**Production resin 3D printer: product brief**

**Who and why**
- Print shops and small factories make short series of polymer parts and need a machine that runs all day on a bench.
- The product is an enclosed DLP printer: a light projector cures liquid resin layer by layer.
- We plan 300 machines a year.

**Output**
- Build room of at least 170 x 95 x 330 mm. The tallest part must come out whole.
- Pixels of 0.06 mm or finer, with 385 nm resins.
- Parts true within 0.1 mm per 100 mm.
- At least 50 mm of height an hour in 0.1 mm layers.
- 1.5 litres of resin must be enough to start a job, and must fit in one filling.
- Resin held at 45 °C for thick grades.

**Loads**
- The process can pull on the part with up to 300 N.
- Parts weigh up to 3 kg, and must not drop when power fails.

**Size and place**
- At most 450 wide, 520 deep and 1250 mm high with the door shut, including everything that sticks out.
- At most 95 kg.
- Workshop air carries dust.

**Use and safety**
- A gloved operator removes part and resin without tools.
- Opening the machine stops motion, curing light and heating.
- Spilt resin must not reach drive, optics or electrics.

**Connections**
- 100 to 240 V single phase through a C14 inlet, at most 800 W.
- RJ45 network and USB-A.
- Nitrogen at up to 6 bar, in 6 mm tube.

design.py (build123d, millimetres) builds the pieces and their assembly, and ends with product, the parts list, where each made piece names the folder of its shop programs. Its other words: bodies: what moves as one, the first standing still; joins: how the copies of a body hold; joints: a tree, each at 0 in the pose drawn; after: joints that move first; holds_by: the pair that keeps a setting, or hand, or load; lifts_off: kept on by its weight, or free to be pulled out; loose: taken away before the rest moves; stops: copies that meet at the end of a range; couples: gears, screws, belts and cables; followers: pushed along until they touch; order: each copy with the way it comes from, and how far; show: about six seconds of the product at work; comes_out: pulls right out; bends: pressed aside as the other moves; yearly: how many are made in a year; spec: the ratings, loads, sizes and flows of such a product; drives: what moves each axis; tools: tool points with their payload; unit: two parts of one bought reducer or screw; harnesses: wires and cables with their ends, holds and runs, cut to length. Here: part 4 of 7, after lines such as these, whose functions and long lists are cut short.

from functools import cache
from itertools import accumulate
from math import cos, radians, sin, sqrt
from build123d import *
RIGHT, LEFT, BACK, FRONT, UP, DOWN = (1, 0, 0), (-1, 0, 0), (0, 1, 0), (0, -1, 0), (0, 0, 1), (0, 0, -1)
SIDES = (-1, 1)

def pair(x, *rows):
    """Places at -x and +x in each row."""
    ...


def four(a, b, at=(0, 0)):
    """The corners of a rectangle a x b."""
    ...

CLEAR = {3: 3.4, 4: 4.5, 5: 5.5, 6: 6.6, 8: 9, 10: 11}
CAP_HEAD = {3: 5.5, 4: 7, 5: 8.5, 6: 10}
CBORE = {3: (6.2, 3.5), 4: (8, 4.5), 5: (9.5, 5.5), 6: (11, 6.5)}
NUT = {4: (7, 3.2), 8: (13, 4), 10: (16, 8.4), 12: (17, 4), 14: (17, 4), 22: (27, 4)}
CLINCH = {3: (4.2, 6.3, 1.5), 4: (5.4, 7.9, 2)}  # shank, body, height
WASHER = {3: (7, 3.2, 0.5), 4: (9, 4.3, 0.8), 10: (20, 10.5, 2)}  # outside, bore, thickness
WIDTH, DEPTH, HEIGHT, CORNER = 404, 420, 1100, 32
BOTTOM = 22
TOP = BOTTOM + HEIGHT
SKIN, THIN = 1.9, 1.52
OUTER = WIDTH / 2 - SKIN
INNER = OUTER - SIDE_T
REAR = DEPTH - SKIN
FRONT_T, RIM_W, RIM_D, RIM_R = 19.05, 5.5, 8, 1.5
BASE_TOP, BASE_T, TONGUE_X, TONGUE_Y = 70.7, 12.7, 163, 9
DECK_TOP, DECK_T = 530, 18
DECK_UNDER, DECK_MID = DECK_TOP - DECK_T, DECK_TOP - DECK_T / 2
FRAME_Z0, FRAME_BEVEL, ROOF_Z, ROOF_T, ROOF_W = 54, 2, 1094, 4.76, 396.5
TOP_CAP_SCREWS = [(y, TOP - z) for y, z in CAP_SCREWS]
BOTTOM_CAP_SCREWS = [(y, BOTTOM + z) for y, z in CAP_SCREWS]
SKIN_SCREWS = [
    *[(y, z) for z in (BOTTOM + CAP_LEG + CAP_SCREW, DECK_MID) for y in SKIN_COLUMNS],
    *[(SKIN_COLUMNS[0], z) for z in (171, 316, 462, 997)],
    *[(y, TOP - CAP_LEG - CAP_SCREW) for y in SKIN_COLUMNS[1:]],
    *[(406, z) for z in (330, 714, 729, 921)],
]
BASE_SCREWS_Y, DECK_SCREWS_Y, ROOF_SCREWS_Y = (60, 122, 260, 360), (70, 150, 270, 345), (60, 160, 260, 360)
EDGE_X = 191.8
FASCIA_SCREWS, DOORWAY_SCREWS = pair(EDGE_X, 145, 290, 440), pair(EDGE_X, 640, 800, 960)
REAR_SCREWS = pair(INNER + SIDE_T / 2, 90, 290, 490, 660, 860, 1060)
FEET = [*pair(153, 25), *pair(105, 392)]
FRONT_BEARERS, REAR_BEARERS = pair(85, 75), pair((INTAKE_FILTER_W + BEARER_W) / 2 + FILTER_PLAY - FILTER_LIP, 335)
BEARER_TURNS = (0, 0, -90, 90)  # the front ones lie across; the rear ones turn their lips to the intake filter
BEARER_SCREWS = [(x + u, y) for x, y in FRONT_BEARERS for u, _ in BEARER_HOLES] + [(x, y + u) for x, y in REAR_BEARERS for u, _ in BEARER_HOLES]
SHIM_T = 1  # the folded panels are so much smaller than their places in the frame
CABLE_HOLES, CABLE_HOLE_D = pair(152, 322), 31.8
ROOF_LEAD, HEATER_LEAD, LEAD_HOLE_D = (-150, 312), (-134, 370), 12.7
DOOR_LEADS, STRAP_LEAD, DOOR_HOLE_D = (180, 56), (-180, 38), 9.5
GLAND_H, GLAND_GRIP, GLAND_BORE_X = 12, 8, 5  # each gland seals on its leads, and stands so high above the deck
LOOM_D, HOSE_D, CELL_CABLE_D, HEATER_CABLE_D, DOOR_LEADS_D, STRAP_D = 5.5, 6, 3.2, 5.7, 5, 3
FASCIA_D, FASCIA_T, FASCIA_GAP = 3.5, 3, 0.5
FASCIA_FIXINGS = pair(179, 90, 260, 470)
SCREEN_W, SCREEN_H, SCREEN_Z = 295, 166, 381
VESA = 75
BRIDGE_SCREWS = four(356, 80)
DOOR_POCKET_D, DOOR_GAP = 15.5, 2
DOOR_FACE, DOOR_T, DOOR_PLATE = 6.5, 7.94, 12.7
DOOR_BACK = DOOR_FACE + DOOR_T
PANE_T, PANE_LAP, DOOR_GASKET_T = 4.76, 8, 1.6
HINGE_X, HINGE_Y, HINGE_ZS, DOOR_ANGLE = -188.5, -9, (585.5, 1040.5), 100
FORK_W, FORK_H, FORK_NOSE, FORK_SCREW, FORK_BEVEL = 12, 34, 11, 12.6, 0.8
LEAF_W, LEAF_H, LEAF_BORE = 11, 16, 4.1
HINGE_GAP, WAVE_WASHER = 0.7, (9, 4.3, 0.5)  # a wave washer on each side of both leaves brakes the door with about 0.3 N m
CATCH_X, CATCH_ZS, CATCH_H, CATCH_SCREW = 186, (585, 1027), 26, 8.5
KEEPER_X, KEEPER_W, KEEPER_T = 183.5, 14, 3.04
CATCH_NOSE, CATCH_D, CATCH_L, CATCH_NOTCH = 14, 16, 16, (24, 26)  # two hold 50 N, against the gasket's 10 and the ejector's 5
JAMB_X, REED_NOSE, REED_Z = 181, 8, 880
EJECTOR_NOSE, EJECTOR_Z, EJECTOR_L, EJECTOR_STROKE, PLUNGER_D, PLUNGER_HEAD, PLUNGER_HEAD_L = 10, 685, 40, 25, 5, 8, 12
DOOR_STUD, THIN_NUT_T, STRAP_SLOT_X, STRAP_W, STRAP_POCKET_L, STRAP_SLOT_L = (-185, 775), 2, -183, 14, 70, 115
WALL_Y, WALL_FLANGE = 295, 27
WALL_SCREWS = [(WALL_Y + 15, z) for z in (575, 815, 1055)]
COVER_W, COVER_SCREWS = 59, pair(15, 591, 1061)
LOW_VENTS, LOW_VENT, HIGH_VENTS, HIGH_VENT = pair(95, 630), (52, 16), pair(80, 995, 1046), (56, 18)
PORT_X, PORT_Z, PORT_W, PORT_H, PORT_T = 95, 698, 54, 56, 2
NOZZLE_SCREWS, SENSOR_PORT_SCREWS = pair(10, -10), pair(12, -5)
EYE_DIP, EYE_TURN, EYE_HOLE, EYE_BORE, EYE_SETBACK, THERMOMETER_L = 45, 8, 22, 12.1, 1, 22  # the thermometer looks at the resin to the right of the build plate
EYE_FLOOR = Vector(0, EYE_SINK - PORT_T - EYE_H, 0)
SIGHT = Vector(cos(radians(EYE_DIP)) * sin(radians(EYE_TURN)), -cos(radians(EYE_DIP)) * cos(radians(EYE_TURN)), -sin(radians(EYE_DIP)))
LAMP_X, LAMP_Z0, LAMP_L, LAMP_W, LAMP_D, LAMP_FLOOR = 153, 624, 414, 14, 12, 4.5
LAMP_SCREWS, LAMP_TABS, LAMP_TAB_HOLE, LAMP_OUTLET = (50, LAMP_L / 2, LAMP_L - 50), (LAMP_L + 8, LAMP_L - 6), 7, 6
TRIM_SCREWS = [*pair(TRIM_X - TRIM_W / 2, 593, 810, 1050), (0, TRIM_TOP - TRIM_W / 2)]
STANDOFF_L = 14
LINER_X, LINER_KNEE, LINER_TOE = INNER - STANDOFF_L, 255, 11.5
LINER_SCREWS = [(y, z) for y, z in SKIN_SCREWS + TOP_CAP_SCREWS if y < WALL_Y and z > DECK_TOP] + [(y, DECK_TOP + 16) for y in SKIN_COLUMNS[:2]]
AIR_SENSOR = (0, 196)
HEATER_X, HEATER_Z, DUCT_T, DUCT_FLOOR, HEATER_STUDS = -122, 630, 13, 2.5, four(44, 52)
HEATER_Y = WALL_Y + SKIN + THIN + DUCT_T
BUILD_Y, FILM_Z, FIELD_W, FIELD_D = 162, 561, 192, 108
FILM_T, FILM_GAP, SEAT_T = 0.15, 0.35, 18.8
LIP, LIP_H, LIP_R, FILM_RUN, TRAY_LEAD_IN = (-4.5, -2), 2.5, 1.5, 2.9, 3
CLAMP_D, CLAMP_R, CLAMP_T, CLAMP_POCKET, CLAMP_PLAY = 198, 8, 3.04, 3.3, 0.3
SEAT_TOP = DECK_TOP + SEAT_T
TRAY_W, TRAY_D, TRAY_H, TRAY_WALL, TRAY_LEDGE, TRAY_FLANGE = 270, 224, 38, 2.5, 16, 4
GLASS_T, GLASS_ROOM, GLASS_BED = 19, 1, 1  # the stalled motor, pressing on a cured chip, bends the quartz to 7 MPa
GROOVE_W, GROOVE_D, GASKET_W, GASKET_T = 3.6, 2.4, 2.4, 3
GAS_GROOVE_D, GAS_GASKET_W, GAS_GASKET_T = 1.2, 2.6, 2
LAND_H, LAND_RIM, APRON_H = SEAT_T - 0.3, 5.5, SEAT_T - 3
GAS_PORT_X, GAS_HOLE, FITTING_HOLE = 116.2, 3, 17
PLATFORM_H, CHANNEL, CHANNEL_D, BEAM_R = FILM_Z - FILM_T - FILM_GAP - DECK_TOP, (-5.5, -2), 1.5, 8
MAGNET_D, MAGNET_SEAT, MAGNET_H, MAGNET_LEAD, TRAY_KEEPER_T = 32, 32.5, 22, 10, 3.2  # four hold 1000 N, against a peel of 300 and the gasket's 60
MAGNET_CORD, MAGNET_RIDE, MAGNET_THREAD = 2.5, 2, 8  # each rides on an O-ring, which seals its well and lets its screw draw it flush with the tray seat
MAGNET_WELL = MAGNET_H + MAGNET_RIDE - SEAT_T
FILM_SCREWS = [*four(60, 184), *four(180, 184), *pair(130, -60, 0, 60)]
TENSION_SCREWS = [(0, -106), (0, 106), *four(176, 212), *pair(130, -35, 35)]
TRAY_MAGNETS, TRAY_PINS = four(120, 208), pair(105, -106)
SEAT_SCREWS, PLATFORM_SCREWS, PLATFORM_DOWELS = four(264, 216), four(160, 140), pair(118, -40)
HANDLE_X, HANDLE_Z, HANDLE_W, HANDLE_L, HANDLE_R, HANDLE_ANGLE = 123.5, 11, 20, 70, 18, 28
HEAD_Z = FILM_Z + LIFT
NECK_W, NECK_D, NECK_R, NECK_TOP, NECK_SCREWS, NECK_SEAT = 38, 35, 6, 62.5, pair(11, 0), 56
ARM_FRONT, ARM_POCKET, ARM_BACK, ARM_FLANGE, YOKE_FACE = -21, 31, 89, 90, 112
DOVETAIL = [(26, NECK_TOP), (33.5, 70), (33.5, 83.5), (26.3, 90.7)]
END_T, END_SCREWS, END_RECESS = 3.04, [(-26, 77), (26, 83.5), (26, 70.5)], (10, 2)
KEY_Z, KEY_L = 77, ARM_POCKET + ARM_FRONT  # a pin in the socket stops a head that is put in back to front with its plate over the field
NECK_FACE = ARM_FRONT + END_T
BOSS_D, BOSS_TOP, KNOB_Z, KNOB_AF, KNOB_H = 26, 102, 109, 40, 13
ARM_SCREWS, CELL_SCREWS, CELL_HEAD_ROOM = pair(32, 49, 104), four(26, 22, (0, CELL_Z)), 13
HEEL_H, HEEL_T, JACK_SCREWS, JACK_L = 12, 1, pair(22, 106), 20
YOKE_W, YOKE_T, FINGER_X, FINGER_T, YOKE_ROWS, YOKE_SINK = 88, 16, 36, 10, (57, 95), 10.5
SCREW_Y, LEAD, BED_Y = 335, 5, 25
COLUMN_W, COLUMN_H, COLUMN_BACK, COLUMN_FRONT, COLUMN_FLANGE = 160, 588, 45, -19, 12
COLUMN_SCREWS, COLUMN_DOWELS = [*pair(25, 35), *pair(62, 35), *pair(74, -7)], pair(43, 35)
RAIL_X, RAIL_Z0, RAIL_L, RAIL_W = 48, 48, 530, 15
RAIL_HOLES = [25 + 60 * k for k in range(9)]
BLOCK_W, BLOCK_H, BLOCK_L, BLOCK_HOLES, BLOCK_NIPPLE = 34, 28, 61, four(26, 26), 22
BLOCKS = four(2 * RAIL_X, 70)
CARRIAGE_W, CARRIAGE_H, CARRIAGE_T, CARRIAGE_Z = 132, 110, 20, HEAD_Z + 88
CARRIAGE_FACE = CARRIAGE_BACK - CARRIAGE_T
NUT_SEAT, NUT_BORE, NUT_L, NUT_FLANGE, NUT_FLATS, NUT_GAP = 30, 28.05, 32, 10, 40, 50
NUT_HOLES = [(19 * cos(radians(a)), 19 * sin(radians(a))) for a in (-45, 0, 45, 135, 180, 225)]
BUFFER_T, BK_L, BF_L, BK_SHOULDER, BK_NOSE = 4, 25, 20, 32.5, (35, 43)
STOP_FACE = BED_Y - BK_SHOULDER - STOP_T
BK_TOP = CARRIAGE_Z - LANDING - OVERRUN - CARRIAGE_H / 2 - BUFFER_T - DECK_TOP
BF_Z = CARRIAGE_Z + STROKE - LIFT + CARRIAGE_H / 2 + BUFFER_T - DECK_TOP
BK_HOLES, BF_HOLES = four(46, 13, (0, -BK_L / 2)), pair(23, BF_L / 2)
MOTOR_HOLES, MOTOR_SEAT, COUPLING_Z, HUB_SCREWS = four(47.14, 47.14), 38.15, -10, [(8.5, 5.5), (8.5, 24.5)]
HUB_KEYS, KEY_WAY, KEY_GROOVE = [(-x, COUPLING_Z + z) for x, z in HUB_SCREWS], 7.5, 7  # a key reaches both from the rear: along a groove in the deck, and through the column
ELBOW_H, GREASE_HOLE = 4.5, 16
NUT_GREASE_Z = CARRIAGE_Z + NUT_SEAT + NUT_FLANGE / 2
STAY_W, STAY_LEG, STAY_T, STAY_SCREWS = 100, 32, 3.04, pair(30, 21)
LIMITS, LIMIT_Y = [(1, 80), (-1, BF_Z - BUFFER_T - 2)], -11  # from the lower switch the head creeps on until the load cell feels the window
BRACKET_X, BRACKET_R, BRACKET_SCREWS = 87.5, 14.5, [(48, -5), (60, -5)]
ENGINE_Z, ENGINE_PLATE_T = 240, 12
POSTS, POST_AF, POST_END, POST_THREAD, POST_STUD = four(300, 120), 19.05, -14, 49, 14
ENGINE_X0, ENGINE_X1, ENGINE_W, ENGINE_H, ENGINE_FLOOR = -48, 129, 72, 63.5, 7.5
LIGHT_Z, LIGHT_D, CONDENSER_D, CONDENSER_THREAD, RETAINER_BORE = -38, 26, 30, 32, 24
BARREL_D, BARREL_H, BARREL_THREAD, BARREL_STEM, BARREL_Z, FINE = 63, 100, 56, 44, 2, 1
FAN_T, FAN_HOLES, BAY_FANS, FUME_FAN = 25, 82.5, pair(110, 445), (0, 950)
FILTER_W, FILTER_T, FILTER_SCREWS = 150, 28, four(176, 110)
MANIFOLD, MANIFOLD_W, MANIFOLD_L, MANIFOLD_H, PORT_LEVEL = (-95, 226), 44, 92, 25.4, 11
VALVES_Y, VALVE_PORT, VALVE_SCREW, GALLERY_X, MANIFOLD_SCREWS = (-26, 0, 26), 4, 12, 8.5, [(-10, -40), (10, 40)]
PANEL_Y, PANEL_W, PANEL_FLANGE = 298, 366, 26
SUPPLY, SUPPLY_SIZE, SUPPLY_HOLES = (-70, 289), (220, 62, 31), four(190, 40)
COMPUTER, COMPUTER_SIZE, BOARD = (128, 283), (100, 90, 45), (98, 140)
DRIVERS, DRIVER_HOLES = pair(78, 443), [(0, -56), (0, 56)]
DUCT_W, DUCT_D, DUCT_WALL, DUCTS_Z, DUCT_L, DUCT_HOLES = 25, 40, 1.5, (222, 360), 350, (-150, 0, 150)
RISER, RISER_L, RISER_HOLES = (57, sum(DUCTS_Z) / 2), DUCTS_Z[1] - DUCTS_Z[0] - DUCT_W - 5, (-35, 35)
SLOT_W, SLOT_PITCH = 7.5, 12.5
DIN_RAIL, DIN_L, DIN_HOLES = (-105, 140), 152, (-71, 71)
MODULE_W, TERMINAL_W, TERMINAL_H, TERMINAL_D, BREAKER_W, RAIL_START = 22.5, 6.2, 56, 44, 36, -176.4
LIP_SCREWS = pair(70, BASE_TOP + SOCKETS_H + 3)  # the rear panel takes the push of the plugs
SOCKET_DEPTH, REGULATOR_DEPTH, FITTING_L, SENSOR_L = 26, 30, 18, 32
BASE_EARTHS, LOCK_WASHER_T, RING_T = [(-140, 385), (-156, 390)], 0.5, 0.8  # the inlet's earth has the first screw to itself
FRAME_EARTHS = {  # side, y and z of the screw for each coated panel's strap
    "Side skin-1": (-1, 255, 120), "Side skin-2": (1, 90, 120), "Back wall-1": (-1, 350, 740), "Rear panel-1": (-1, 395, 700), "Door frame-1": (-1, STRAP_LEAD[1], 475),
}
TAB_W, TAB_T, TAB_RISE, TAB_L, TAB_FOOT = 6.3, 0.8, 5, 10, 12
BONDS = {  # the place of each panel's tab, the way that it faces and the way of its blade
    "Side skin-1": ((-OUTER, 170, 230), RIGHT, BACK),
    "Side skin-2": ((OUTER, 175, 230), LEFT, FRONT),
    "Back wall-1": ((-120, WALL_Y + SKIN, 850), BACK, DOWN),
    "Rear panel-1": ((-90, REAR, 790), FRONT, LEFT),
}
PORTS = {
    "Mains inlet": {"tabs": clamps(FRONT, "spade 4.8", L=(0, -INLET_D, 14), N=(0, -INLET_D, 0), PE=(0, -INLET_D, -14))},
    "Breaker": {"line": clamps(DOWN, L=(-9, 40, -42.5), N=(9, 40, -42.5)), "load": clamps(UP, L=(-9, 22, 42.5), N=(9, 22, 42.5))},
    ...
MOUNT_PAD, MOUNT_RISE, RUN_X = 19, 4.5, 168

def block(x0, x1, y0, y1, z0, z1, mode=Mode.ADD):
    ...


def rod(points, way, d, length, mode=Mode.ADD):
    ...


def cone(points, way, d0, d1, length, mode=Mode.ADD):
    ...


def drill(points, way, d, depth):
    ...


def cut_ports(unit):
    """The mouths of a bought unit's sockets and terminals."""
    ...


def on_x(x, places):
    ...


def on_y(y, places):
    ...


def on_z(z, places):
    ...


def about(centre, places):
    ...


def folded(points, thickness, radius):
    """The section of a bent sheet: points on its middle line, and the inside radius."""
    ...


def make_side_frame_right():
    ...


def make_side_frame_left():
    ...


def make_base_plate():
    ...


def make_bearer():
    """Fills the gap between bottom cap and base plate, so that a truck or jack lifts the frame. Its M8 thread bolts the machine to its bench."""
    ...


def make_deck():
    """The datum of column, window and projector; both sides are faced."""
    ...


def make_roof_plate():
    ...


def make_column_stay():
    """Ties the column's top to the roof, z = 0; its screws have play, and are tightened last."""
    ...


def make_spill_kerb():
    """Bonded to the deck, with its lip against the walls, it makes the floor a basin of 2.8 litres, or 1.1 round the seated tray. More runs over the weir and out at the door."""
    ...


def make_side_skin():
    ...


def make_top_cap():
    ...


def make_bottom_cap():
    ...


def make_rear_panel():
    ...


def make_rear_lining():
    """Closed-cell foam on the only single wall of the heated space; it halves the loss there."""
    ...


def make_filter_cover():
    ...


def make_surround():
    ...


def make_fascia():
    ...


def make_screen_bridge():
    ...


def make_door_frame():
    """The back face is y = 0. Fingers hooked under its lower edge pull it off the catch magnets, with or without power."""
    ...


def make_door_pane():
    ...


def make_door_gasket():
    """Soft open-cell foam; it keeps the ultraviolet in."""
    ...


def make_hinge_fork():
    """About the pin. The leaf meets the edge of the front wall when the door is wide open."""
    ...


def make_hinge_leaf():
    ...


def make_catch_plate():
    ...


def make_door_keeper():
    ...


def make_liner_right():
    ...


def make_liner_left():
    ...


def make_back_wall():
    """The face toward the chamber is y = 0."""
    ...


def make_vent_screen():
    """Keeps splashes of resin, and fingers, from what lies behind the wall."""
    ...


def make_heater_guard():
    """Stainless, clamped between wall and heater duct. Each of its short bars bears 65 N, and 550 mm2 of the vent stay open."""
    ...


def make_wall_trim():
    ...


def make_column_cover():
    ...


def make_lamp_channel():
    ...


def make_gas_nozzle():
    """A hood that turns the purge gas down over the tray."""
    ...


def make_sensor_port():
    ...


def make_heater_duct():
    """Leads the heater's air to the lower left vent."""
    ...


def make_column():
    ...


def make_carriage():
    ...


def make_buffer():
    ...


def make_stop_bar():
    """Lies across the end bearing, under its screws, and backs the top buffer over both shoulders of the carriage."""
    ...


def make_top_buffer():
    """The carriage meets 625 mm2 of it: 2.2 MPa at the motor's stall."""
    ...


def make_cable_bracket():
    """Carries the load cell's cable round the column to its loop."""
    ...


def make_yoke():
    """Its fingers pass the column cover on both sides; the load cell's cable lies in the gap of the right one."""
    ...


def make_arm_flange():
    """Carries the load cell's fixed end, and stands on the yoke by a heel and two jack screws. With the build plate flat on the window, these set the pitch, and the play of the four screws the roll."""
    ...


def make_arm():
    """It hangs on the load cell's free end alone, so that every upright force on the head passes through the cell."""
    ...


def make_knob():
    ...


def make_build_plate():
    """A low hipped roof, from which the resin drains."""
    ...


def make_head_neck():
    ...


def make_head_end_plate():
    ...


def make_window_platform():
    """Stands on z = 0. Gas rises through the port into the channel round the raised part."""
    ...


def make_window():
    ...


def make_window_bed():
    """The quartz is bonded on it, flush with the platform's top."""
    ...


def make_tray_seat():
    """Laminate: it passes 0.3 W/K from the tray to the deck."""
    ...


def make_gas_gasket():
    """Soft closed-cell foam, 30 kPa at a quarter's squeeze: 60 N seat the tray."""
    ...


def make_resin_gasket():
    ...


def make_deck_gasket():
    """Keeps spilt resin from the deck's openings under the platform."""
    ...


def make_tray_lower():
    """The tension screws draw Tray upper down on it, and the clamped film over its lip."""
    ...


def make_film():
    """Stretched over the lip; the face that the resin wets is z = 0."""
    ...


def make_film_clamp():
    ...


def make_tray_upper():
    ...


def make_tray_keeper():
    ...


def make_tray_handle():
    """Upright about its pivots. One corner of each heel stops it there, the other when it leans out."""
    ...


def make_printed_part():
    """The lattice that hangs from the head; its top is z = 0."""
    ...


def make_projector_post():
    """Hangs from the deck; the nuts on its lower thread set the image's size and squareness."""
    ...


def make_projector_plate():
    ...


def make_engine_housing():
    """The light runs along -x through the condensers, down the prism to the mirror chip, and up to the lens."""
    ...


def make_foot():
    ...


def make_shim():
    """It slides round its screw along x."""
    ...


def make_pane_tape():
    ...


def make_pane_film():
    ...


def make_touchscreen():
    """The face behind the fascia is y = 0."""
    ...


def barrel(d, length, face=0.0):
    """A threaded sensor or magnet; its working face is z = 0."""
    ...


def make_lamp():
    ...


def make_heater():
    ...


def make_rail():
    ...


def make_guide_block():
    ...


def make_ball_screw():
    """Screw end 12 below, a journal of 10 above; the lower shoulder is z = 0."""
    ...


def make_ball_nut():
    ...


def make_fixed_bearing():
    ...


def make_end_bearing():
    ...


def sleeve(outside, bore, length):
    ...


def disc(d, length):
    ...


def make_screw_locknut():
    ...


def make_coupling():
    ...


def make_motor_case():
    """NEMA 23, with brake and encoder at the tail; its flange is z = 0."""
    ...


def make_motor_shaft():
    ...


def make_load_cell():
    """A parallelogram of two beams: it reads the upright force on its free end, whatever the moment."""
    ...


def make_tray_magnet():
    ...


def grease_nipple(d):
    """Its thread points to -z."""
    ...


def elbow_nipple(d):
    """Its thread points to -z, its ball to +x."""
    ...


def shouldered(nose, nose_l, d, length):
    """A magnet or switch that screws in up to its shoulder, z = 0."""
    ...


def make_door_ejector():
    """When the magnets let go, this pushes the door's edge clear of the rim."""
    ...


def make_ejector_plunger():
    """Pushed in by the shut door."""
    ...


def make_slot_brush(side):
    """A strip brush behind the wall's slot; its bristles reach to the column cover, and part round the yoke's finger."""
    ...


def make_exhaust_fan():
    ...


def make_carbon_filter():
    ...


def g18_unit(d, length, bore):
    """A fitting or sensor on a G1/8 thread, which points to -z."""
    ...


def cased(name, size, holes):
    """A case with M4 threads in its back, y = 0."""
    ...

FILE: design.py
def make_power_supply():
    depth = SUPPLY_SIZE[2]
    with BuildPart() as supply:
        cased("Power supply", SUPPLY_SIZE, SUPPLY_HOLES)
        with Locations((0, depth, 6)):  # vents in its cover
            with GridLocations(10, 0, 19, 1):
                Box(4, 4, 36, mode=Mode.SUBTRACT)
        screws = [(x, depth, z + 6) for port in PORTS["Power supply"].values() for x, _, z in port["pins"].values()]
        drill(screws, FRONT, 4.5, 4)
    return supply.part


def make_computer():
    w, h, depth = COMPUTER_SIZE
    with BuildPart() as computer:
        cased("Computer", COMPUTER_SIZE, four(VESA, VESA))
        with Locations((0, depth / 2, 0)):  # fins on both sides
            with GridLocations(w, 6, 2, 6):
                Box(8, 3.5, h, mode=Mode.SUBTRACT)
    return computer.part


def driver(name):
    with BuildPart() as unit:
        block(-37.5, 37.5, 0, 3, -60, 60)
        block(-37.5, 37.5, 3, 33, -50, 50)
        with Locations((-14, 33, 0)):  # fins
            with GridLocations(6, 0, 5, 1):
                Box(3.5, 14, 100, mode=Mode.SUBTRACT)
        drill(on_y(0, DRIVER_HOLES), BACK, CLEAR[4], 3)
        cut_ports(name)
    return unit.part


def wire_duct(length, holes, gaps=()):
    """Along x; its fingers are broken out at the gaps."""
    w = DUCT_W / 2
    with BuildPart() as duct:
        with BuildSketch(Plane.YZ):
            half = [(0, w), (DUCT_D - 2, w), (DUCT_D - 2, w + 0.5), (DUCT_D, w), (DUCT_D, w - DUCT_WALL), (2, w - DUCT_WALL)]
            Polygon(*half, *[(y, -z) for y, z in reversed(half)], align=None)
        extrude(amount=length / 2, both=True)
        with Locations((0, DUCT_D, 0)):
            with GridLocations(SLOT_PITCH, 0, int(length / SLOT_PITCH) - 1, 1):
                Box(SLOT_W, 2 * DUCT_D - 16, 2 * DUCT_W, mode=Mode.SUBTRACT)
        for side, first, last in gaps:
            block(first * SLOT_PITCH, last * SLOT_PITCH, 8, DUCT_D, 0, side * DUCT_W, Mode.SUBTRACT)
        drill([(x, 0, 0) for x in holes], BACK, CLEAR[4], 2)
    return duct.part


def duct_cover(length):
    w = DUCT_W / 2
    with BuildPart() as cover:
        with BuildSketch(Plane.YZ):
            half = [(0, w + 0.5), (-2, w + 0.5), (-2, w), (-3.5, w + 0.7), (-3.5, w + 1.7), (DUCT_WALL, w + 1.7)]
            Polygon(*half, *[(y, -z) for y, z in reversed(half)], align=None)
        extrude(amount=length / 2, both=True)
    return cover.part


def make_din_rail():
    with BuildPart() as rail:  # 35 x 7.5
        with BuildSketch(Plane.YZ):
            Polygon((0, -13.5), (6.5, -13.5), (6.5, -17.5), (7.5, -17.5), (7.5, -12.5), (1, -12.5), (1, 12.5), (7.5, 12.5), (7.5, 17.5), (6.5, 17.5), (6.5, 13.5), (0, 13.5))
        extrude(amount=DIN_L / 2, both=True)
        drill([(x, 0, 0) for x in DIN_HOLES], BACK, CLEAR[4], 1)
    return rail.part


def rail_unit(width, height, depth, name=None):
    """A device whose foot clips round the rail's lips."""
    h, shoulder = height / 2, max(0.7 * depth, min(depth - 4, 40))
    with BuildPart() as unit:
        with BuildSketch(Plane.YZ):
            Polygon((3, -h), (shoulder, -h), (shoulder, -h / 2), (depth, -h / 2), (depth, h / 2), (shoulder, h / 2), (shoulder, h), (3, h))
            Polygon((3, -15), (6.5, -15), (6.5, -17.5), (7.5, -17.5), (7.5, 17.5), (6.5, 17.5), (6.5, 15), (3, 15), mode=Mode.SUBTRACT)
        extrude(amount=width / 2, both=True)
        if name:
            cut_ports(name)
    return unit.part


def make_terminal():
    return rail_unit(TERMINAL_W, TERMINAL_H, TERMINAL_D, "Terminal")


def make_fuse_terminal():
    with BuildPart() as terminal:
        add(rail_unit(TERMINAL_W, TERMINAL_H, TERMINAL_D, "Fuse terminal"))
        block(-2.5, 2.5, TERMINAL_D, TERMINAL_D + 4, -9.5, 9.5)  # the fuse's head
    return terminal.part


def make_breaker():
    depth = 75
    with BuildPart() as breaker:
        add(rail_unit(BREAKER_W, 85, depth, "Breaker"))
        block(-15, 15, depth, depth + 7, 2, 8)  # both poles' lever, switched on
        drill(on_y(0.7 * depth, four(BREAKER_W / 2, 66)), FRONT, 7, 6)  # terminal screws
    return breaker.part

def make_earth_tab():
    """Its foot is welded to z = 0; the blade points along x."""
    t = TAB_T / 2
    with BuildPart() as tab:
        extrude(Plane.XZ * folded([(-TAB_W, t), (0, t), (0, TAB_RISE), (TAB_L, TAB_RISE)], TAB_T, TAB_T), TAB_W / 2, both=True)
        block(-TAB_FOOT - 2, -2, -TAB_FOOT / 2, TAB_FOOT / 2, 0, TAB_T)
    return tab.part


def make_earth_lock_washer():
    return sleeve(8, WASHER[4][1], LOCK_WASHER_T)


def bushing(hole, length, wall=2):
    with BuildPart() as bush:
        rod([(0, 0, 0)], UP, hole + 2 * wall, 2)
        rod([(0, 0, 0)], DOWN, hole, length)
        drill([(0, 0, 2)], DOWN, hole - 2 * wall, length + 2)
    return bush.part


def gland(hole, rim, *bores):
    """bores: the place and diameter of each."""
    with BuildPart() as seal:
        cone([(0, 0, 0)], UP, hole + 2 * rim, hole, GLAND_H)
        rod([(0, 0, 0)], DOWN, hole, GLAND_GRIP)
        for x, d in bores:
            drill([(x, 0, GLAND_H)], DOWN, d, GLAND_H + GLAND_GRIP)
    return seal.part


def make_grease_plug():
    with BuildPart() as blank:
        cone([(0, 0, 0)], UP, GREASE_HOLE + 3, GREASE_HOLE, 1)
        rod([(0, 0, 0)], DOWN, GREASE_HOLE - 0.1, SKIN)
        cone([(0, 0, -SKIN)], DOWN, GREASE_HOLE + 1.2, GREASE_HOLE - 1, 3)
        drill([(0, 0, 0)], DOWN, GREASE_HOLE - 3, SKIN + 3)
    return blank.part


@cache
def make_tie_mount():
    """The cable runs along x, over the bridge."""
    with BuildPart() as mount:
        with BuildSketch():
            RectangleRounded(MOUNT_PAD, MOUNT_PAD, 2)
        extrude(amount=1.5)
        block(-4, 4, -2.5, 2.5, 1.5, MOUNT_RISE)
        block(-2.2, 2.2, -2.5, 2.5, 1.5, MOUNT_RISE - 1.3, Mode.SUBTRACT)
    return mount.part


# ================================================================ Standard parts
def key_socket(z, af, depth):
    with BuildSketch(Plane.XY.offset(z)) as hexagon:
        RegularPolygon(af / 2, 6, major_radius=False)
    extrude(hexagon.sketch, -depth, mode=Mode.SUBTRACT)


@cache
def cap_screw(d, length):
    with BuildPart() as screw:
        rod([(0, 0, 0)], UP, CAP_HEAD[d], d)
        rod([(0, 0, 0)], DOWN, d, length)
        key_socket(d, max(d - 1, 2.5), 0.55 * d)
    return screw.part


@cache
def button_screw(d, length):
    r, h = 0.95 * d, 0.55 * d
    with BuildPart() as screw:
        with BuildSketch(Plane.XZ):
            with BuildLine():
                Polyline((0.4 * d, h), (0, h), (0, -length), (d / 2, -length), (d / 2, 0), (r, 0), (r, 0.15 * h))
                RadiusArc((0.4 * d, h), (r, 0.15 * h), 1.1 * d)
            make_face()
        revolve(axis=Axis.Z)
        key_socket(h, d / 2 + 0.5, 0.33 * d)
    return screw.part


@cache
def flat_screw(d, length):
    with BuildPart() as screw:
        cone([(0, 0, 0)], DOWN, 2.24 * d, d, 0.62 * d)
        rod([(0, 0, 0)], DOWN, d, length)
        key_socket(0, d / 2 + 0.5, 0.4 * d)
    return screw.part


@cache
def set_screw(d, length):
    with BuildPart() as screw:
        rod([(0, 0, 0)], DOWN, d, length)
        chamfer(screw.faces().sort_by(Axis.Z)[0].edges(), 0.1 * d)
        key_socket(0, d / 2, 0.39 * length)
    return screw.part


def make_shoulder_screw():
    with BuildPart() as screw:
        rod([(0, 0, 0)], UP, 5, 2.5)
        rod([(0, 0, 2.5)], UP, 10, 4)
        rod([(0, 0, 0)], DOWN, 4, 7)
        key_socket(6.5, 3, 2.5)
    return screw.part


@cache
def nut(d, height=None):
    with BuildPart() as hexagon:
        with BuildSketch():
            RegularPolygon(NUT[d][0] / 2, 6, major_radius=False)
            Circle(d / 2, mode=Mode.SUBTRACT)
        extrude(amount=height or NUT[d][1])
    return hexagon.part


@cache
def pin(d, length):
    with BuildPart() as dowel:
        rod([(0, 0, 0)], UP, d, length)
        chamfer(dowel.edges().filter_by(GeomType.CIRCLE), 0.1 * d)
    return dowel.part


@cache
def washer(d):
    return sleeve(*WASHER[d])


@cache
def clinch_nut(d):
    shank, body, height = CLINCH[d]
    with BuildPart() as insert:
        rod([(0, 0, 0)], UP, body, height)
        rod([(0, 0, 0)], DOWN, shank, 0.9)
        drill([(0, 0, height)], DOWN, d, height + 0.9)
    return insert.part


def make_liner_standoff():
    with BuildPart() as standoff:
        with BuildSketch():
            RegularPolygon(3.5, 6, major_radius=False)
        extrude(amount=STANDOFF_L)
        rod([(0, 0, 0)], DOWN, 4, 6)
        drill([(0, 0, STANDOFF_L)], DOWN, 4, 8)
    return standoff.part


def make_magnet_ring():
    with BuildPart() as ring:
        Torus((MAGNET_D - MAGNET_CORD) / 2, MAGNET_CORD / 2)
    return ring.part


# ================================================================ Assembly
def at(points, piece):
    return [Pos(p) * piece for p in points]


def standing(points, way, piece):
    """Copies with their +z along way."""
    return [Plane(p, z_dir=way).location * piece for p in points]


def driven(points, way, screw):
    """Screws with their shanks along way."""
    return standing(points, -Vector(way), screw)


def inward(x, places, screw):
    """Screws driven in from both sides, the left ones first."""
    return [c for s in SIDES for c in driven(on_x(s * x, places), (-s, 0, 0), screw)]


def outward(x, places, screw):
    return [c for s in SIDES for c in driven(on_x(s * x, places), (s, 0, 0), screw)]


FIELD, AXIS = (0, BUILD_Y), (0, SCREW_Y)
ON_HEAD, ON_FILM, ON_ENGINE = Pos(0, BUILD_Y, HEAD_Z), Pos(0, BUILD_Y, FILM_Z), Pos(0, BUILD_Y, ENGINE_Z)
ON_AXIS, ON_CARRIAGE = Pos(0, SCREW_Y, DECK_TOP), Pos(0, SCREW_Y, CARRIAGE_Z)
ON_LIGHT, ON_BARREL = ON_ENGINE * Pos(0, 0, LIGHT_Z) * Rot(0, 90, 0), ON_ENGINE * Pos(0, 0, BARREL_Z)
HINGES = [(HINGE_X, HINGE_Y, z) for z in HINGE_ZS]
SHOULDER_Z = DECK_TOP + BK_TOP
TRAY_FIXINGS = about(FIELD, TRAY_MAGNETS)
VALVES = [(MANIFOLD[0], MANIFOLD[1] + y) for y in VALVES_Y]
BLOCK_SCREWS = [p for b in BLOCKS for p in about(b, BLOCK_HOLES)]
RAIL_SCREWS = pair(RAIL_X, *[DECK_TOP + RAIL_Z0 + z for z in RAIL_HOLES])
BEARING_SCREWS = about((0, SHOULDER_Z), BK_HOLES)
FAN_SCREWS = [p for centre in [*BAY_FANS, FUME_FAN] for p in four(FAN_HOLES, FAN_HOLES, centre)]
WALL_FIXINGS = [*TRIM_SCREWS, *pair(LAMP_X, *[LAMP_Z0 + z for z in LAMP_SCREWS]), *about((-PORT_X, PORT_Z), NOZZLE_SCREWS), *about((PORT_X, PORT_Z), SENSOR_PORT_SCREWS)]
UNIT_SCREWS = about(SUPPLY, SUPPLY_HOLES) + four(VESA, VESA, COMPUTER)
PORTS_Z = BASE_TOP + PORT_LEVEL
ON_FANS = [Pos(x, REAR, z) * Rot(90, 0, 0) for x, z in [*BAY_FANS, FUME_FAN]]
ON_TABS = [Plane(p, blade, way).location for p, way, blade in BONDS.values()]
EARTH_SEATS = [*[(p, Vector(UP)) for p in on_z(BASE_TOP, BASE_EARTHS)], *[((s * INNER, y, z), Vector(-s, 0, 0)) for s, y, z in FRAME_EARTHS.values()]]
ON_EJECTOR = Pos(JAMB_X, FRONT_T, EJECTOR_Z) * Rot(90, 0, 0)
DOOR_SEAT_Y = DOOR_BACK - PANE_T
DOOR_RING_Y = DOOR_SEAT_Y + LOCK_WASHER_T + THIN_NUT_T  # the earth strap's ring is locked between a thin nut and a full one
ON_PRISM, ON_LED = ON_ENGINE * Pos(0, 0, ENGINE_FLOOR - ENGINE_H), ON_ENGINE * Pos(ENGINE_X1, 0, LIGHT_Z)
ON_RISER = Pos(RISER[0], PANEL_Y, RISER[1]) * Rot(0, 90, 0)
CLAMP_Z, STAY_Y = FILM_Z - LIP_H - FILM_T - CLAMP_T, SCREW_Y + COLUMN_BACK
EYE = Vector(PORT_X, WALL_Y, PORT_Z) + EYE_FLOOR - SIGHT * EYE_SETBACK
SCREENED_VENTS = LOW_VENTS[1:] + HIGH_VENTS

if __name__ == "__main__":
    assembly = Compound(children=[
        # Frame and skins
        Pos(0, 0, BASE_TOP) * make_base_plate(),  # Base plate-1
        Pos(-INNER, 0, 0) * make_side_frame_left(),  # Side frame left-1
        Pos(INNER, 0, 0) * make_side_frame_right(),  # Side frame right-1
        Pos(0, 0, DECK_TOP) * make_deck(),  # Deck-1
        Pos(0, 0, ROOF_Z) * make_roof_plate(),  # Roof plate-1
        *inward(OUTER - CBORE[5][1], [(y, BASE_TOP - BASE_T / 2) for y in BASE_SCREWS_Y], cap_screw(5, 20)),  # Base screw
        *inward(OUTER - CBORE[6][1], [(y, DECK_MID) for y in DECK_SCREWS_Y], cap_screw(6, 20)),  # Deck screw
        *driven(on_z(ROOF_Z + ROOF_T, pair(EDGE_X, *ROOF_SCREWS_Y)), DOWN, flat_screw(4, 12)),  # Roof screw
        Pos(0, STAY_Y, ROOF_Z) * make_column_stay(),  # Column stay-1
        *standing(on_z(ROOF_Z - STAY_T, about((0, STAY_Y), STAY_SCREWS)), DOWN, clinch_nut(4)),  # Stay nut
        *driven([(x, STAY_Y + STAY_T, ROOF_Z - v) for x, v in STAY_SCREWS], FRONT, button_screw(4, 10)),  # Stay screw
        *driven(on_z(ROOF_Z + ROOF_T, about((0, STAY_Y), STAY_SCREWS)), DOWN, button_screw(4, 10)),  # Stay screw
        Pos(0, 0, DECK_TOP) * make_spill_kerb(),  # Spill kerb-1
        *at(on_z(0, FEET), make_foot()),  # Foot
        *[Pos(x, y, BOTTOM + SKIN) * Rot(0, 0, a) * make_bearer() for (x, y), a in zip(FRONT_BEARERS + REAR_BEARERS, BEARER_TURNS)],  # Bearer
        *driven(on_z(BOTTOM + SKIN + CBORE[5][1], BEARER_SCREWS), UP, cap_screw(5, 40)),  # Bearer screw
        Pos(*CABLE_HOLES[0], DECK_TOP) * gland(CABLE_HOLE_D, 3, (-GLAND_BORE_X, HOSE_D), (GLAND_BORE_X, LOOM_D)),  # Grommet-1
        Pos(*CABLE_HOLES[1], DECK_TOP) * gland(CABLE_HOLE_D, 3, (-GLAND_BORE_X, LOOM_D), (GLAND_BORE_X, CELL_CABLE_D)),  # Right grommet-1
        *at(on_z(ROOF_Z + ROOF_T, [ROOF_LEAD]), bushing(LEAD_HOLE_D, 8)),  # Roof bushing
        Pos(*HEATER_LEAD, DECK_TOP) * gland(LEAD_HOLE_D, 3, (0, HEATER_CABLE_D)),  # Heater bushing-1
        Pos(*DOOR_LEADS, DECK_TOP) * gland(DOOR_HOLE_D, 1.25, (0, DOOR_LEADS_D)),  # Door bushing-1
        Pos(*STRAP_LEAD, DECK_TOP) * gland(DOOR_HOLE_D, 1.25, (0, STRAP_D)),  # Strap bushing-1
        *at([(-WIDTH / 2, 0, 0), (OUTER, 0, 0)], make_side_skin()),  # Side skin
        Pos(0, 0, TOP) * make_top_cap(),  # Top cap-1
        Pos(0, 0, BOTTOM) * make_bottom_cap(),  # Bottom cap-1
        *inward(WIDTH / 2, SKIN_SCREWS, button_screw(4, 8)),  # Skin screw
        *inward(WIDTH / 2, TOP_CAP_SCREWS, button_screw(4, 8)),  # Top cap screw
        *inward(WIDTH / 2, BOTTOM_CAP_SCREWS, button_screw(4, 8)),  # Bottom cap screw
        Pos(0, REAR, 0) * make_rear_panel(),  # Rear panel-1
        Pos(0, REAR, 0) * make_rear_lining(),  # Rear lining-1
        *driven(on_y(DEPTH, REAR_SCREWS), FRONT, button_screw(4, 10)),  # Rear screw
        *driven(on_y(DEPTH, LIP_SCREWS), FRONT, button_screw(4, 8)),  # Lip screw
        *[place * make_exhaust_fan() for place in ON_FANS],  # Exhaust fan
        *driven(on_y(DEPTH, FAN_SCREWS), FRONT, button_screw(5, 10)),  # Fan screw
        *standing(on_y(REAR, about(FUME_FAN, FILTER_SCREWS)), FRONT, clinch_nut(4)),  # Filter nut
        Pos(FUME_FAN[0], DEPTH, FUME_FAN[1]) * make_carbon_filter(),  # Carbon filter-1
        Pos(FUME_FAN[0], DEPTH, FUME_FAN[1]) * make_filter_cover(),  # Filter cover-1
        *driven(on_y(DEPTH + THIN, about(FUME_FAN, FILTER_SCREWS)), FRONT, button_screw(4, 8)),  # Filter screw
        # Front and door
        Pos(0, 0, 0) * make_surround(),  # Surround-1
        *driven(on_y(FASCIA_D, FASCIA_SCREWS), BACK, flat_screw(4, 25)),  # Surround long screw
        *driven(on_y(DOOR_POCKET_D, DOORWAY_SCREWS), BACK, flat_screw(4, 12)),  # Surround screw
        Pos(0, FASCIA_D, 0) * make_fascia(),  # Fascia-1
        *driven(on_y(FASCIA_D - FASCIA_T, FASCIA_FIXINGS), BACK, button_screw(4, 8)),  # Fascia screw
        Pos(0, FASCIA_D, SCREEN_Z) * make_touchscreen(),  # Touchscreen-1
        Pos(0, FRONT_T, SCREEN_Z) * make_screen_bridge(),  # Screen bridge-1
        *driven(on_y(FRONT_T + SKIN, about((0, SCREEN_Z), BRIDGE_SCREWS + four(VESA, VESA))), FRONT, button_screw(4, 8)),  # Screen screw
        Pos(0, DOOR_POCKET_D, 0) * make_door_gasket(),  # Door gasket-1
        *standing([(KEEPER_X, FRONT_T, z) for z in CATCH_ZS], FRONT, shouldered(CATCH_NOSE, FRONT_T - DOOR_BACK, CATCH_D, CATCH_L)),  # Catch magnet
        *standing([(JAMB_X, FRONT_T, REED_Z)], FRONT, shouldered(REED_NOSE, FRONT_T - DOOR_POCKET_D, 11.5, 26)),  # Door interlock
        ON_EJECTOR * make_door_ejector(),  # Door ejector-1
        ON_EJECTOR * make_ejector_plunger(),  # Ejector plunger-1
        *at(HINGES, make_hinge_fork()),  # Hinge fork
        *driven([(HINGE_X, FRONT_T, z + s * FORK_SCREW) for z in HINGE_ZS for s in SIDES], FRONT, flat_screw(4, 12)),  # Fork screw
        *at([(x, y, z - 16) for x, y, z in HINGES], pin(4, 32)),  # Hinge pin
        *[c for x, y, z in HINGES for s in SIDES for c in standing([(x, y, z + s * LEAF_H / 2)], (0, 0, s), sleeve(*WAVE_WASHER))],  # Hinge washer
        Pos(0, DOOR_BACK, 0) * make_door_frame(),  # Door frame-1
        Pos(0, DOOR_BACK, 0) * make_pane_tape(),  # Pane tape-1
        Pos(0, DOOR_BACK, 0) * make_door_pane(),  # Door pane-1
        Pos(0, DOOR_BACK, 0) * make_pane_film(),  # Pane film-1
        *at(HINGES, make_hinge_leaf()),  # Hinge leaf
        *driven([(HINGE_X, DOOR_BACK, z) for z in HINGE_ZS], FRONT, flat_screw(4, 16)),  # Leaf screw
        *at([(CATCH_X, DOOR_FACE, z) for z in CATCH_ZS], make_catch_plate()),  # Catch plate
        *at([(KEEPER_X, DOOR_BACK, z) for z in CATCH_ZS], make_door_keeper()),  # Door keeper
        *driven([(CATCH_X, DOOR_FACE - THIN, z + s * CATCH_SCREW) for z in CATCH_ZS for s in SIDES], BACK, button_screw(3, 10)),  # Catch screw
        *standing([(JAMB_X, DOOR_BACK, REED_Z)], FRONT, disc(6, 3)),  # Interlock magnet
        *standing(on_y(DOOR_FACE, [DOOR_STUD]), BACK, disc(4, 10)),  # Door earth stud
        *standing(on_y(DOOR_SEAT_Y, [DOOR_STUD]), BACK, make_earth_lock_washer()),  # Door earth washer
        *standing(on_y(DOOR_SEAT_Y + LOCK_WASHER_T, [DOOR_STUD]), BACK, nut(4, THIN_NUT_T)),  # Door stud nut
        *standing(on_y(DOOR_RING_Y + RING_T, [DOOR_STUD]), BACK, nut(4)),  # Door earth nut
        # Chamber
        *outward(INNER, LINER_SCREWS, make_liner_standoff()),  # Liner standoff
        Pos(-LINER_X, 0, 0) * make_liner_left(),  # Liner left-1
        Pos(LINER_X, 0, 0) * make_liner_right(),  # Liner right-1
        *outward(LINER_X - THIN, LINER_SCREWS, button_screw(4, 8)),  # Liner screw
        Pos(0, WALL_Y, 0) * make_back_wall(),  # Back wall-1
        *outward(INNER - SHIM_T - SKIN, WALL_SCREWS, button_screw(4, 10)),  # Wall screw
        *[Plane((s * INNER, y, z), FRONT, (-s, 0, 0)).location * make_shim() for s in SIDES for y, z in WALL_SCREWS],  # Wall shim
        *at(on_y(WALL_Y + SKIN, SCREENED_VENTS), make_vent_screen()),  # Vent screen
        Pos(0, WALL_Y, 0) * make_wall_trim(),  # Wall trim-1
        *at(on_y(WALL_Y, pair(LAMP_X, LAMP_Z0)), make_lamp_channel()),  # Lamp channel
        *at(on_y(WALL_Y, pair(LAMP_X, LAMP_Z0)), make_lamp()),  # Lamp
        Pos(-PORT_X, WALL_Y, PORT_Z) * make_gas_nozzle(),  # Gas nozzle-1
        *standing([(-PORT_X, WALL_Y, PORT_Z)], BACK, g18_unit(11, FITTING_L, 6)),  # Nozzle fitting
        Pos(PORT_X, WALL_Y, PORT_Z) * make_sensor_port(),  # Sensor port-1
        *standing([EYE], SIGHT, barrel(12, THERMOMETER_L, 7)),  # Resin thermometer
        *driven(on_y(WALL_Y + SKIN, WALL_FIXINGS), FRONT, button_screw(3, 6)),  # Wall fixing
        *standing(on_y(WALL_Y + SKIN, COVER_SCREWS), BACK, clinch_nut(3)),  # Cover nut
        Pos(0, WALL_Y, 0) * make_column_cover(),  # Column cover-1
        *standing([(0, WALL_Y - SKIN, NUT_GREASE_Z)], FRONT, make_grease_plug()),  # Grease plug
        *driven(on_y(WALL_Y - SKIN, COVER_SCREWS), BACK, button_screw(3, 6)),  # Cover screw
        Pos(0, WALL_Y + SKIN, 0) * make_slot_brush(-1),  # Left brush-1
        Pos(0, WALL_Y + SKIN, 0) * make_slot_brush(1),  # Right brush-1
        *standing(on_y(WALL_Y, about((HEATER_X, HEATER_Z), HEATER_STUDS)), BACK, disc(4, 25)),  # Heater stud
        Pos(HEATER_X, WALL_Y + SKIN, HEATER_Z) * make_heater_guard(),  # Heater guard-1
        Pos(HEATER_X, HEATER_Y - DUCT_T, HEATER_Z) * make_heater_duct(),  # Heater duct-1
        Pos(HEATER_X, HEATER_Y, HEATER_Z) * make_heater(),  # Heater-1
        *standing(on_y(HEATER_Y + 3, about((HEATER_X, HEATER_Z), HEATER_STUDS)), BACK, nut(4)),  # Heater nut
        *standing(on_z(ROOF_Z - 4, [AIR_SENSOR]), DOWN, barrel(8, 18)),  # Air thermometer
        *at(on_z(ROOF_Z + ROOF_T, [AIR_SENSOR]), nut(8)),  # Sensor nut
        # Z axis
        ON_AXIS * make_column(),  # Column-1
        *at(on_z(DECK_TOP - 8, about(AXIS, COLUMN_DOWELS) + about(FIELD, PLATFORM_DOWELS)), pin(6, 16)),  # Deck dowel
        *driven(on_z(DECK_UNDER + CBORE[6][1], about(AXIS, COLUMN_SCREWS)), UP, cap_screw(6, 25)),  # Column screw
        *at(on_y(SCREW_Y + BED_Y, pair(RAIL_X, DECK_TOP + RAIL_Z0)), make_rail()),  # Rail
        *driven(on_y(SCREW_Y + BED_Y - 9.7, RAIL_SCREWS), BACK, cap_screw(4, 20)),  # Rail screw
        *[Pos(x, SCREW_Y + BED_Y, CARRIAGE_Z + z) * Rot(0, 180 * (z < 0), 0) * make_guide_block() for x, z in BLOCKS],  # Guide block
        *[Plane((x, SCREW_Y + BED_Y - BLOCK_NIPPLE, CARRIAGE_Z + z), (x, 0, 0), (0, 0, z)).location * Pos(0, 0, BLOCK_L / 2) * elbow_nipple(4) for x, z in BLOCKS],  # Block nipple
        ON_CARRIAGE * make_carriage(),  # Carriage-1
        *driven(on_y(SCREW_Y + CARRIAGE_FACE + CBORE[4][1], about((0, CARRIAGE_Z), BLOCK_SCREWS)), BACK, cap_screw(4, 20)),  # Block screw
        ON_CARRIAGE * Pos(0, 0, NUT_SEAT) * make_ball_nut(),  # Ball nut-1
        *driven(on_z(CARRIAGE_Z + NUT_SEAT + NUT_FLANGE, about(AXIS, NUT_HOLES)), DOWN, cap_screw(5, 20)),  # Nut screw
        *standing([(0, SCREW_Y - NUT_FLATS / 2, NUT_GREASE_Z)], FRONT, grease_nipple(6)),  # Nut nipple
        Pos(0, SCREW_Y, SHOULDER_Z) * make_ball_screw(),  # Ball screw-1
        Pos(0, SCREW_Y, SHOULDER_Z) * make_fixed_bearing(),  # Fixed bearing-1
        Pos(0, SCREW_Y, SHOULDER_Z - 28) * sleeve(19, 12, 28),  # Fixed bearing rings-1
        Pos(0, SCREW_Y, SHOULDER_Z - 36) * make_screw_locknut(),  # Screw locknut-1
        ON_AXIS * Pos(0, 0, BF_Z) * make_end_bearing(),  # End bearing-1
        ON_AXIS * Pos(0, 0, BF_Z) * sleeve(17, 10, 14),  # End bearing ring-1
        *driven(on_y(SCREW_Y + BED_Y - BK_SHOULDER, BEARING_SCREWS), BACK, cap_screw(6, 45)),  # Bearing screw
        Pos(0, SCREW_Y, SHOULDER_Z) * make_buffer(),  # Buffer-1
        ON_AXIS * Pos(0, 0, BF_Z) * make_stop_bar(),  # Stop bar-1
        *driven(on_y(SCREW_Y + STOP_FACE, about((0, DECK_TOP + BF_Z), BF_HOLES)), BACK, cap_screw(6, 60)),  # End bearing screw
        ON_AXIS * Pos(0, 0, BF_Z - BUFFER_T) * make_top_buffer(),  # Top buffer-1
        *[c for s, z in LIMITS for c in standing([(s * (CARRIAGE_W / 2 + 0.8), SCREW_Y + LIMIT_Y, DECK_TOP + z)], (-s, 0, 0), barrel(8, 30))],  # Limit switch
        *[c for s, z in LIMITS for c in standing([(s * COLUMN_W / 2, SCREW_Y + LIMIT_Y, DECK_TOP + z)], (s, 0, 0), nut(8))],  # Sensor nut
        Pos(0, SCREW_Y, DECK_UNDER) * make_motor_case(),  # Z motor case-1
        Pos(0, SCREW_Y, DECK_UNDER) * make_motor_shaft(),  # Z motor shaft-1
        ON_AXIS * Pos(0, 0, COUPLING_Z) * Rot(0, 0, 180) * make_coupling(),  # Coupling-1
        *driven(on_y(SCREW_Y + 4, about((0, DECK_TOP), HUB_KEYS)), FRONT, cap_screw(3, 10)),  # Hub screw
        *driven(on_z(DECK_UNDER - 5, about(AXIS, MOTOR_HOLES)), UP, cap_screw(4, 16)),  # Motor screw
        ON_CARRIAGE * make_cable_bracket(),  # Cable bracket-1
        *driven(on_y(SCREW_Y + CARRIAGE_FACE - THIN, about((0, CARRIAGE_Z), BRACKET_SCREWS)), BACK, button_screw(3, 8)),  # Bracket screw
        # Arm and head
        ON_HEAD * make_yoke(),  # Yoke-1
        *driven(on_y(BUILD_Y + YOKE_FACE + YOKE_SINK, about((0, HEAD_Z), pair(FINGER_X, *YOKE_ROWS))), BACK, cap_screw(5, 40)),  # Yoke screw
        ON_HEAD * make_load_cell(),  # Load cell-1
        *driven(on_y(BUILD_Y + ARM_POCKET + CBORE[6][1], about((0, HEAD_Z), CELL_SCREWS)), BACK, cap_screw(6, 16)),  # Cell screw
        *driven(on_y(BUILD_Y + YOKE_FACE - HEEL_T, about((0, HEAD_Z), CELL_SCREWS)), FRONT, cap_screw(6, 16)),  # Cell screw
        ON_HEAD * make_arm_flange(),  # Arm flange-1
        ON_HEAD * make_arm(),  # Arm-1
        *driven(on_y(BUILD_Y + ARM_FLANGE, about((0, HEAD_Z), ARM_SCREWS)), BACK, cap_screw(4, 30)),  # Arm screw
        *driven(on_y(BUILD_Y + YOKE_FACE - JACK_L, about((0, HEAD_Z), JACK_SCREWS)), BACK, set_screw(5, JACK_L)),  # Jack screw
        *standing([(0, BUILD_Y + ARM_POCKET - KEY_L, HEAD_Z + KEY_Z)], BACK, pin(6, 2 * KEY_L)),  # Socket pin
        ON_HEAD * Pos(0, 0, KNOB_Z) * make_knob(),  # Knob-1
        ON_HEAD * Pos(0, 0, DOVETAIL[-1][1] + 25) * set_screw(8, 25),  # Knob stud-1

        ON_HEAD * make_build_plate(),  # Build plate-1
        ON_HEAD * make_head_neck(),  # Head neck-1
        *driven(on_z(HEAD_Z + NECK_SEAT, about(FIELD, NECK_SCREWS)), DOWN, cap_screw(4, 45)),  # Neck screw
        ON_HEAD * Pos(0, NECK_FACE, 0) * make_head_end_plate(),  # Head end plate-1
        *driven(on_y(BUILD_Y + ARM_FRONT + END_RECESS[1], about((0, HEAD_Z), END_SCREWS[:1])), BACK, button_screw(4, 8)),  # End plate screw
        *driven(on_y(BUILD_Y + ARM_FRONT, about((0, HEAD_Z), END_SCREWS[1:])), BACK, flat_screw(3, 10)),  # End plate flat screw
        ON_HEAD * make_printed_part(),  # Printed part-1
        # Window and tray
        Pos(0, BUILD_Y, DECK_TOP) * make_window_platform(),  # Window platform-1
        *driven(on_z(DECK_UNDER + CBORE[5][1], about(FIELD, PLATFORM_SCREWS)), UP, cap_screw(5, 20)),  # Platform screw
        ON_FILM * Pos(0, 0, -FILM_T - FILM_GAP) * make_window(),  # Window-1
        Pos(0, BUILD_Y, DECK_TOP + PLATFORM_H - GLASS_T - GLASS_BED) * make_window_bed(),  # Window bed-1
        Pos(0, BUILD_Y, DECK_TOP + LAND_H - GAS_GROOVE_D) * make_gas_gasket(),  # Gas gasket-1
        Pos(0, BUILD_Y, DECK_TOP + GROOVE_D - GASKET_T) * make_deck_gasket(),  # Deck gasket-1
        *standing([(GAS_PORT_X, BUILD_Y, DECK_TOP)], DOWN, g18_unit(11, FITTING_L, 6)),  # Window fitting
        Pos(0, BUILD_Y, DECK_TOP) * make_tray_seat(),  # Tray seat-1
        *driven(on_z(SEAT_TOP - CBORE[5][1], about(FIELD, SEAT_SCREWS)), DOWN, cap_screw(5, 25)),  # Seat screw
        *at(on_z(SEAT_TOP - MAGNET_H, TRAY_FIXINGS), make_tray_magnet()),  # Tray magnet
        *at(on_z(DECK_TOP - MAGNET_WELL + MAGNET_RIDE / 2, TRAY_FIXINGS), make_magnet_ring()),  # Magnet ring
        *driven(on_z(DECK_UNDER + CBORE[4][1], TRAY_FIXINGS), UP, cap_screw(4, 16)),  # Magnet screw
        *at(on_z(SEAT_TOP - 10, about(FIELD, TRAY_PINS)), pin(6, 16)),  # Tray pin
        Pos(0, BUILD_Y, SEAT_TOP) * make_tray_lower(),  # Tray lower-1
        *at(on_z(SEAT_TOP, TRAY_FIXINGS), make_tray_keeper()),  # Tray keeper
        *driven(on_z(SEAT_TOP, TRAY_FIXINGS), UP, flat_screw(3, 8)),  # Keeper screw
        ON_FILM * make_film(),  # Film-1
        Pos(0, BUILD_Y, CLAMP_Z) * make_film_clamp(),  # Film clamp-1
        ON_FILM * Pos(0, 0, GROOVE_D - GASKET_T - LIP_H) * make_resin_gasket(),  # Resin gasket-1
        ON_FILM * make_tray_upper(),  # Tray upper-1
        *driven(on_z(CLAMP_Z, about(FIELD, FILM_SCREWS)), UP, flat_screw(3, 8)),  # Film screw
        *driven(on_z(SEAT_TOP + CBORE[3][1], about(FIELD, TENSION_SCREWS)), UP, cap_screw(3, 14)),  # Tension screw
        *[ON_FILM * Rot(0, 0, 90 - 90 * s) * Pos(HANDLE_X, 0, HANDLE_Z) * Rot(0, HANDLE_ANGLE, 0) * make_tray_handle() for s in SIDES],  # Tray handle
        *[c for s in SIDES for c in standing(on_y(BUILD_Y + s * TRAY_D / 2, pair(HANDLE_X, FILM_Z + HANDLE_Z)), (0, s, 0), make_shoulder_screw())],  # Handle screw
        # Projector
        *at(on_z(ENGINE_Z, about(FIELD, POSTS)), make_projector_post()),  # Projector post
        *at([p for z in (ENGINE_PLATE_T + WASHER[10][2], -WASHER[10][2] - NUT[10][1]) for p in on_z(ENGINE_Z + z, about(FIELD, POSTS))], nut(10)),  # Post nut
        *at([p for z in (ENGINE_PLATE_T, -WASHER[10][2]) for p in on_z(ENGINE_Z + z, about(FIELD, POSTS))], washer(10)),  # Post washer
        ON_ENGINE * make_projector_plate(),  # Projector plate-1
        ON_ENGINE * make_engine_housing(),  # Engine housing-1
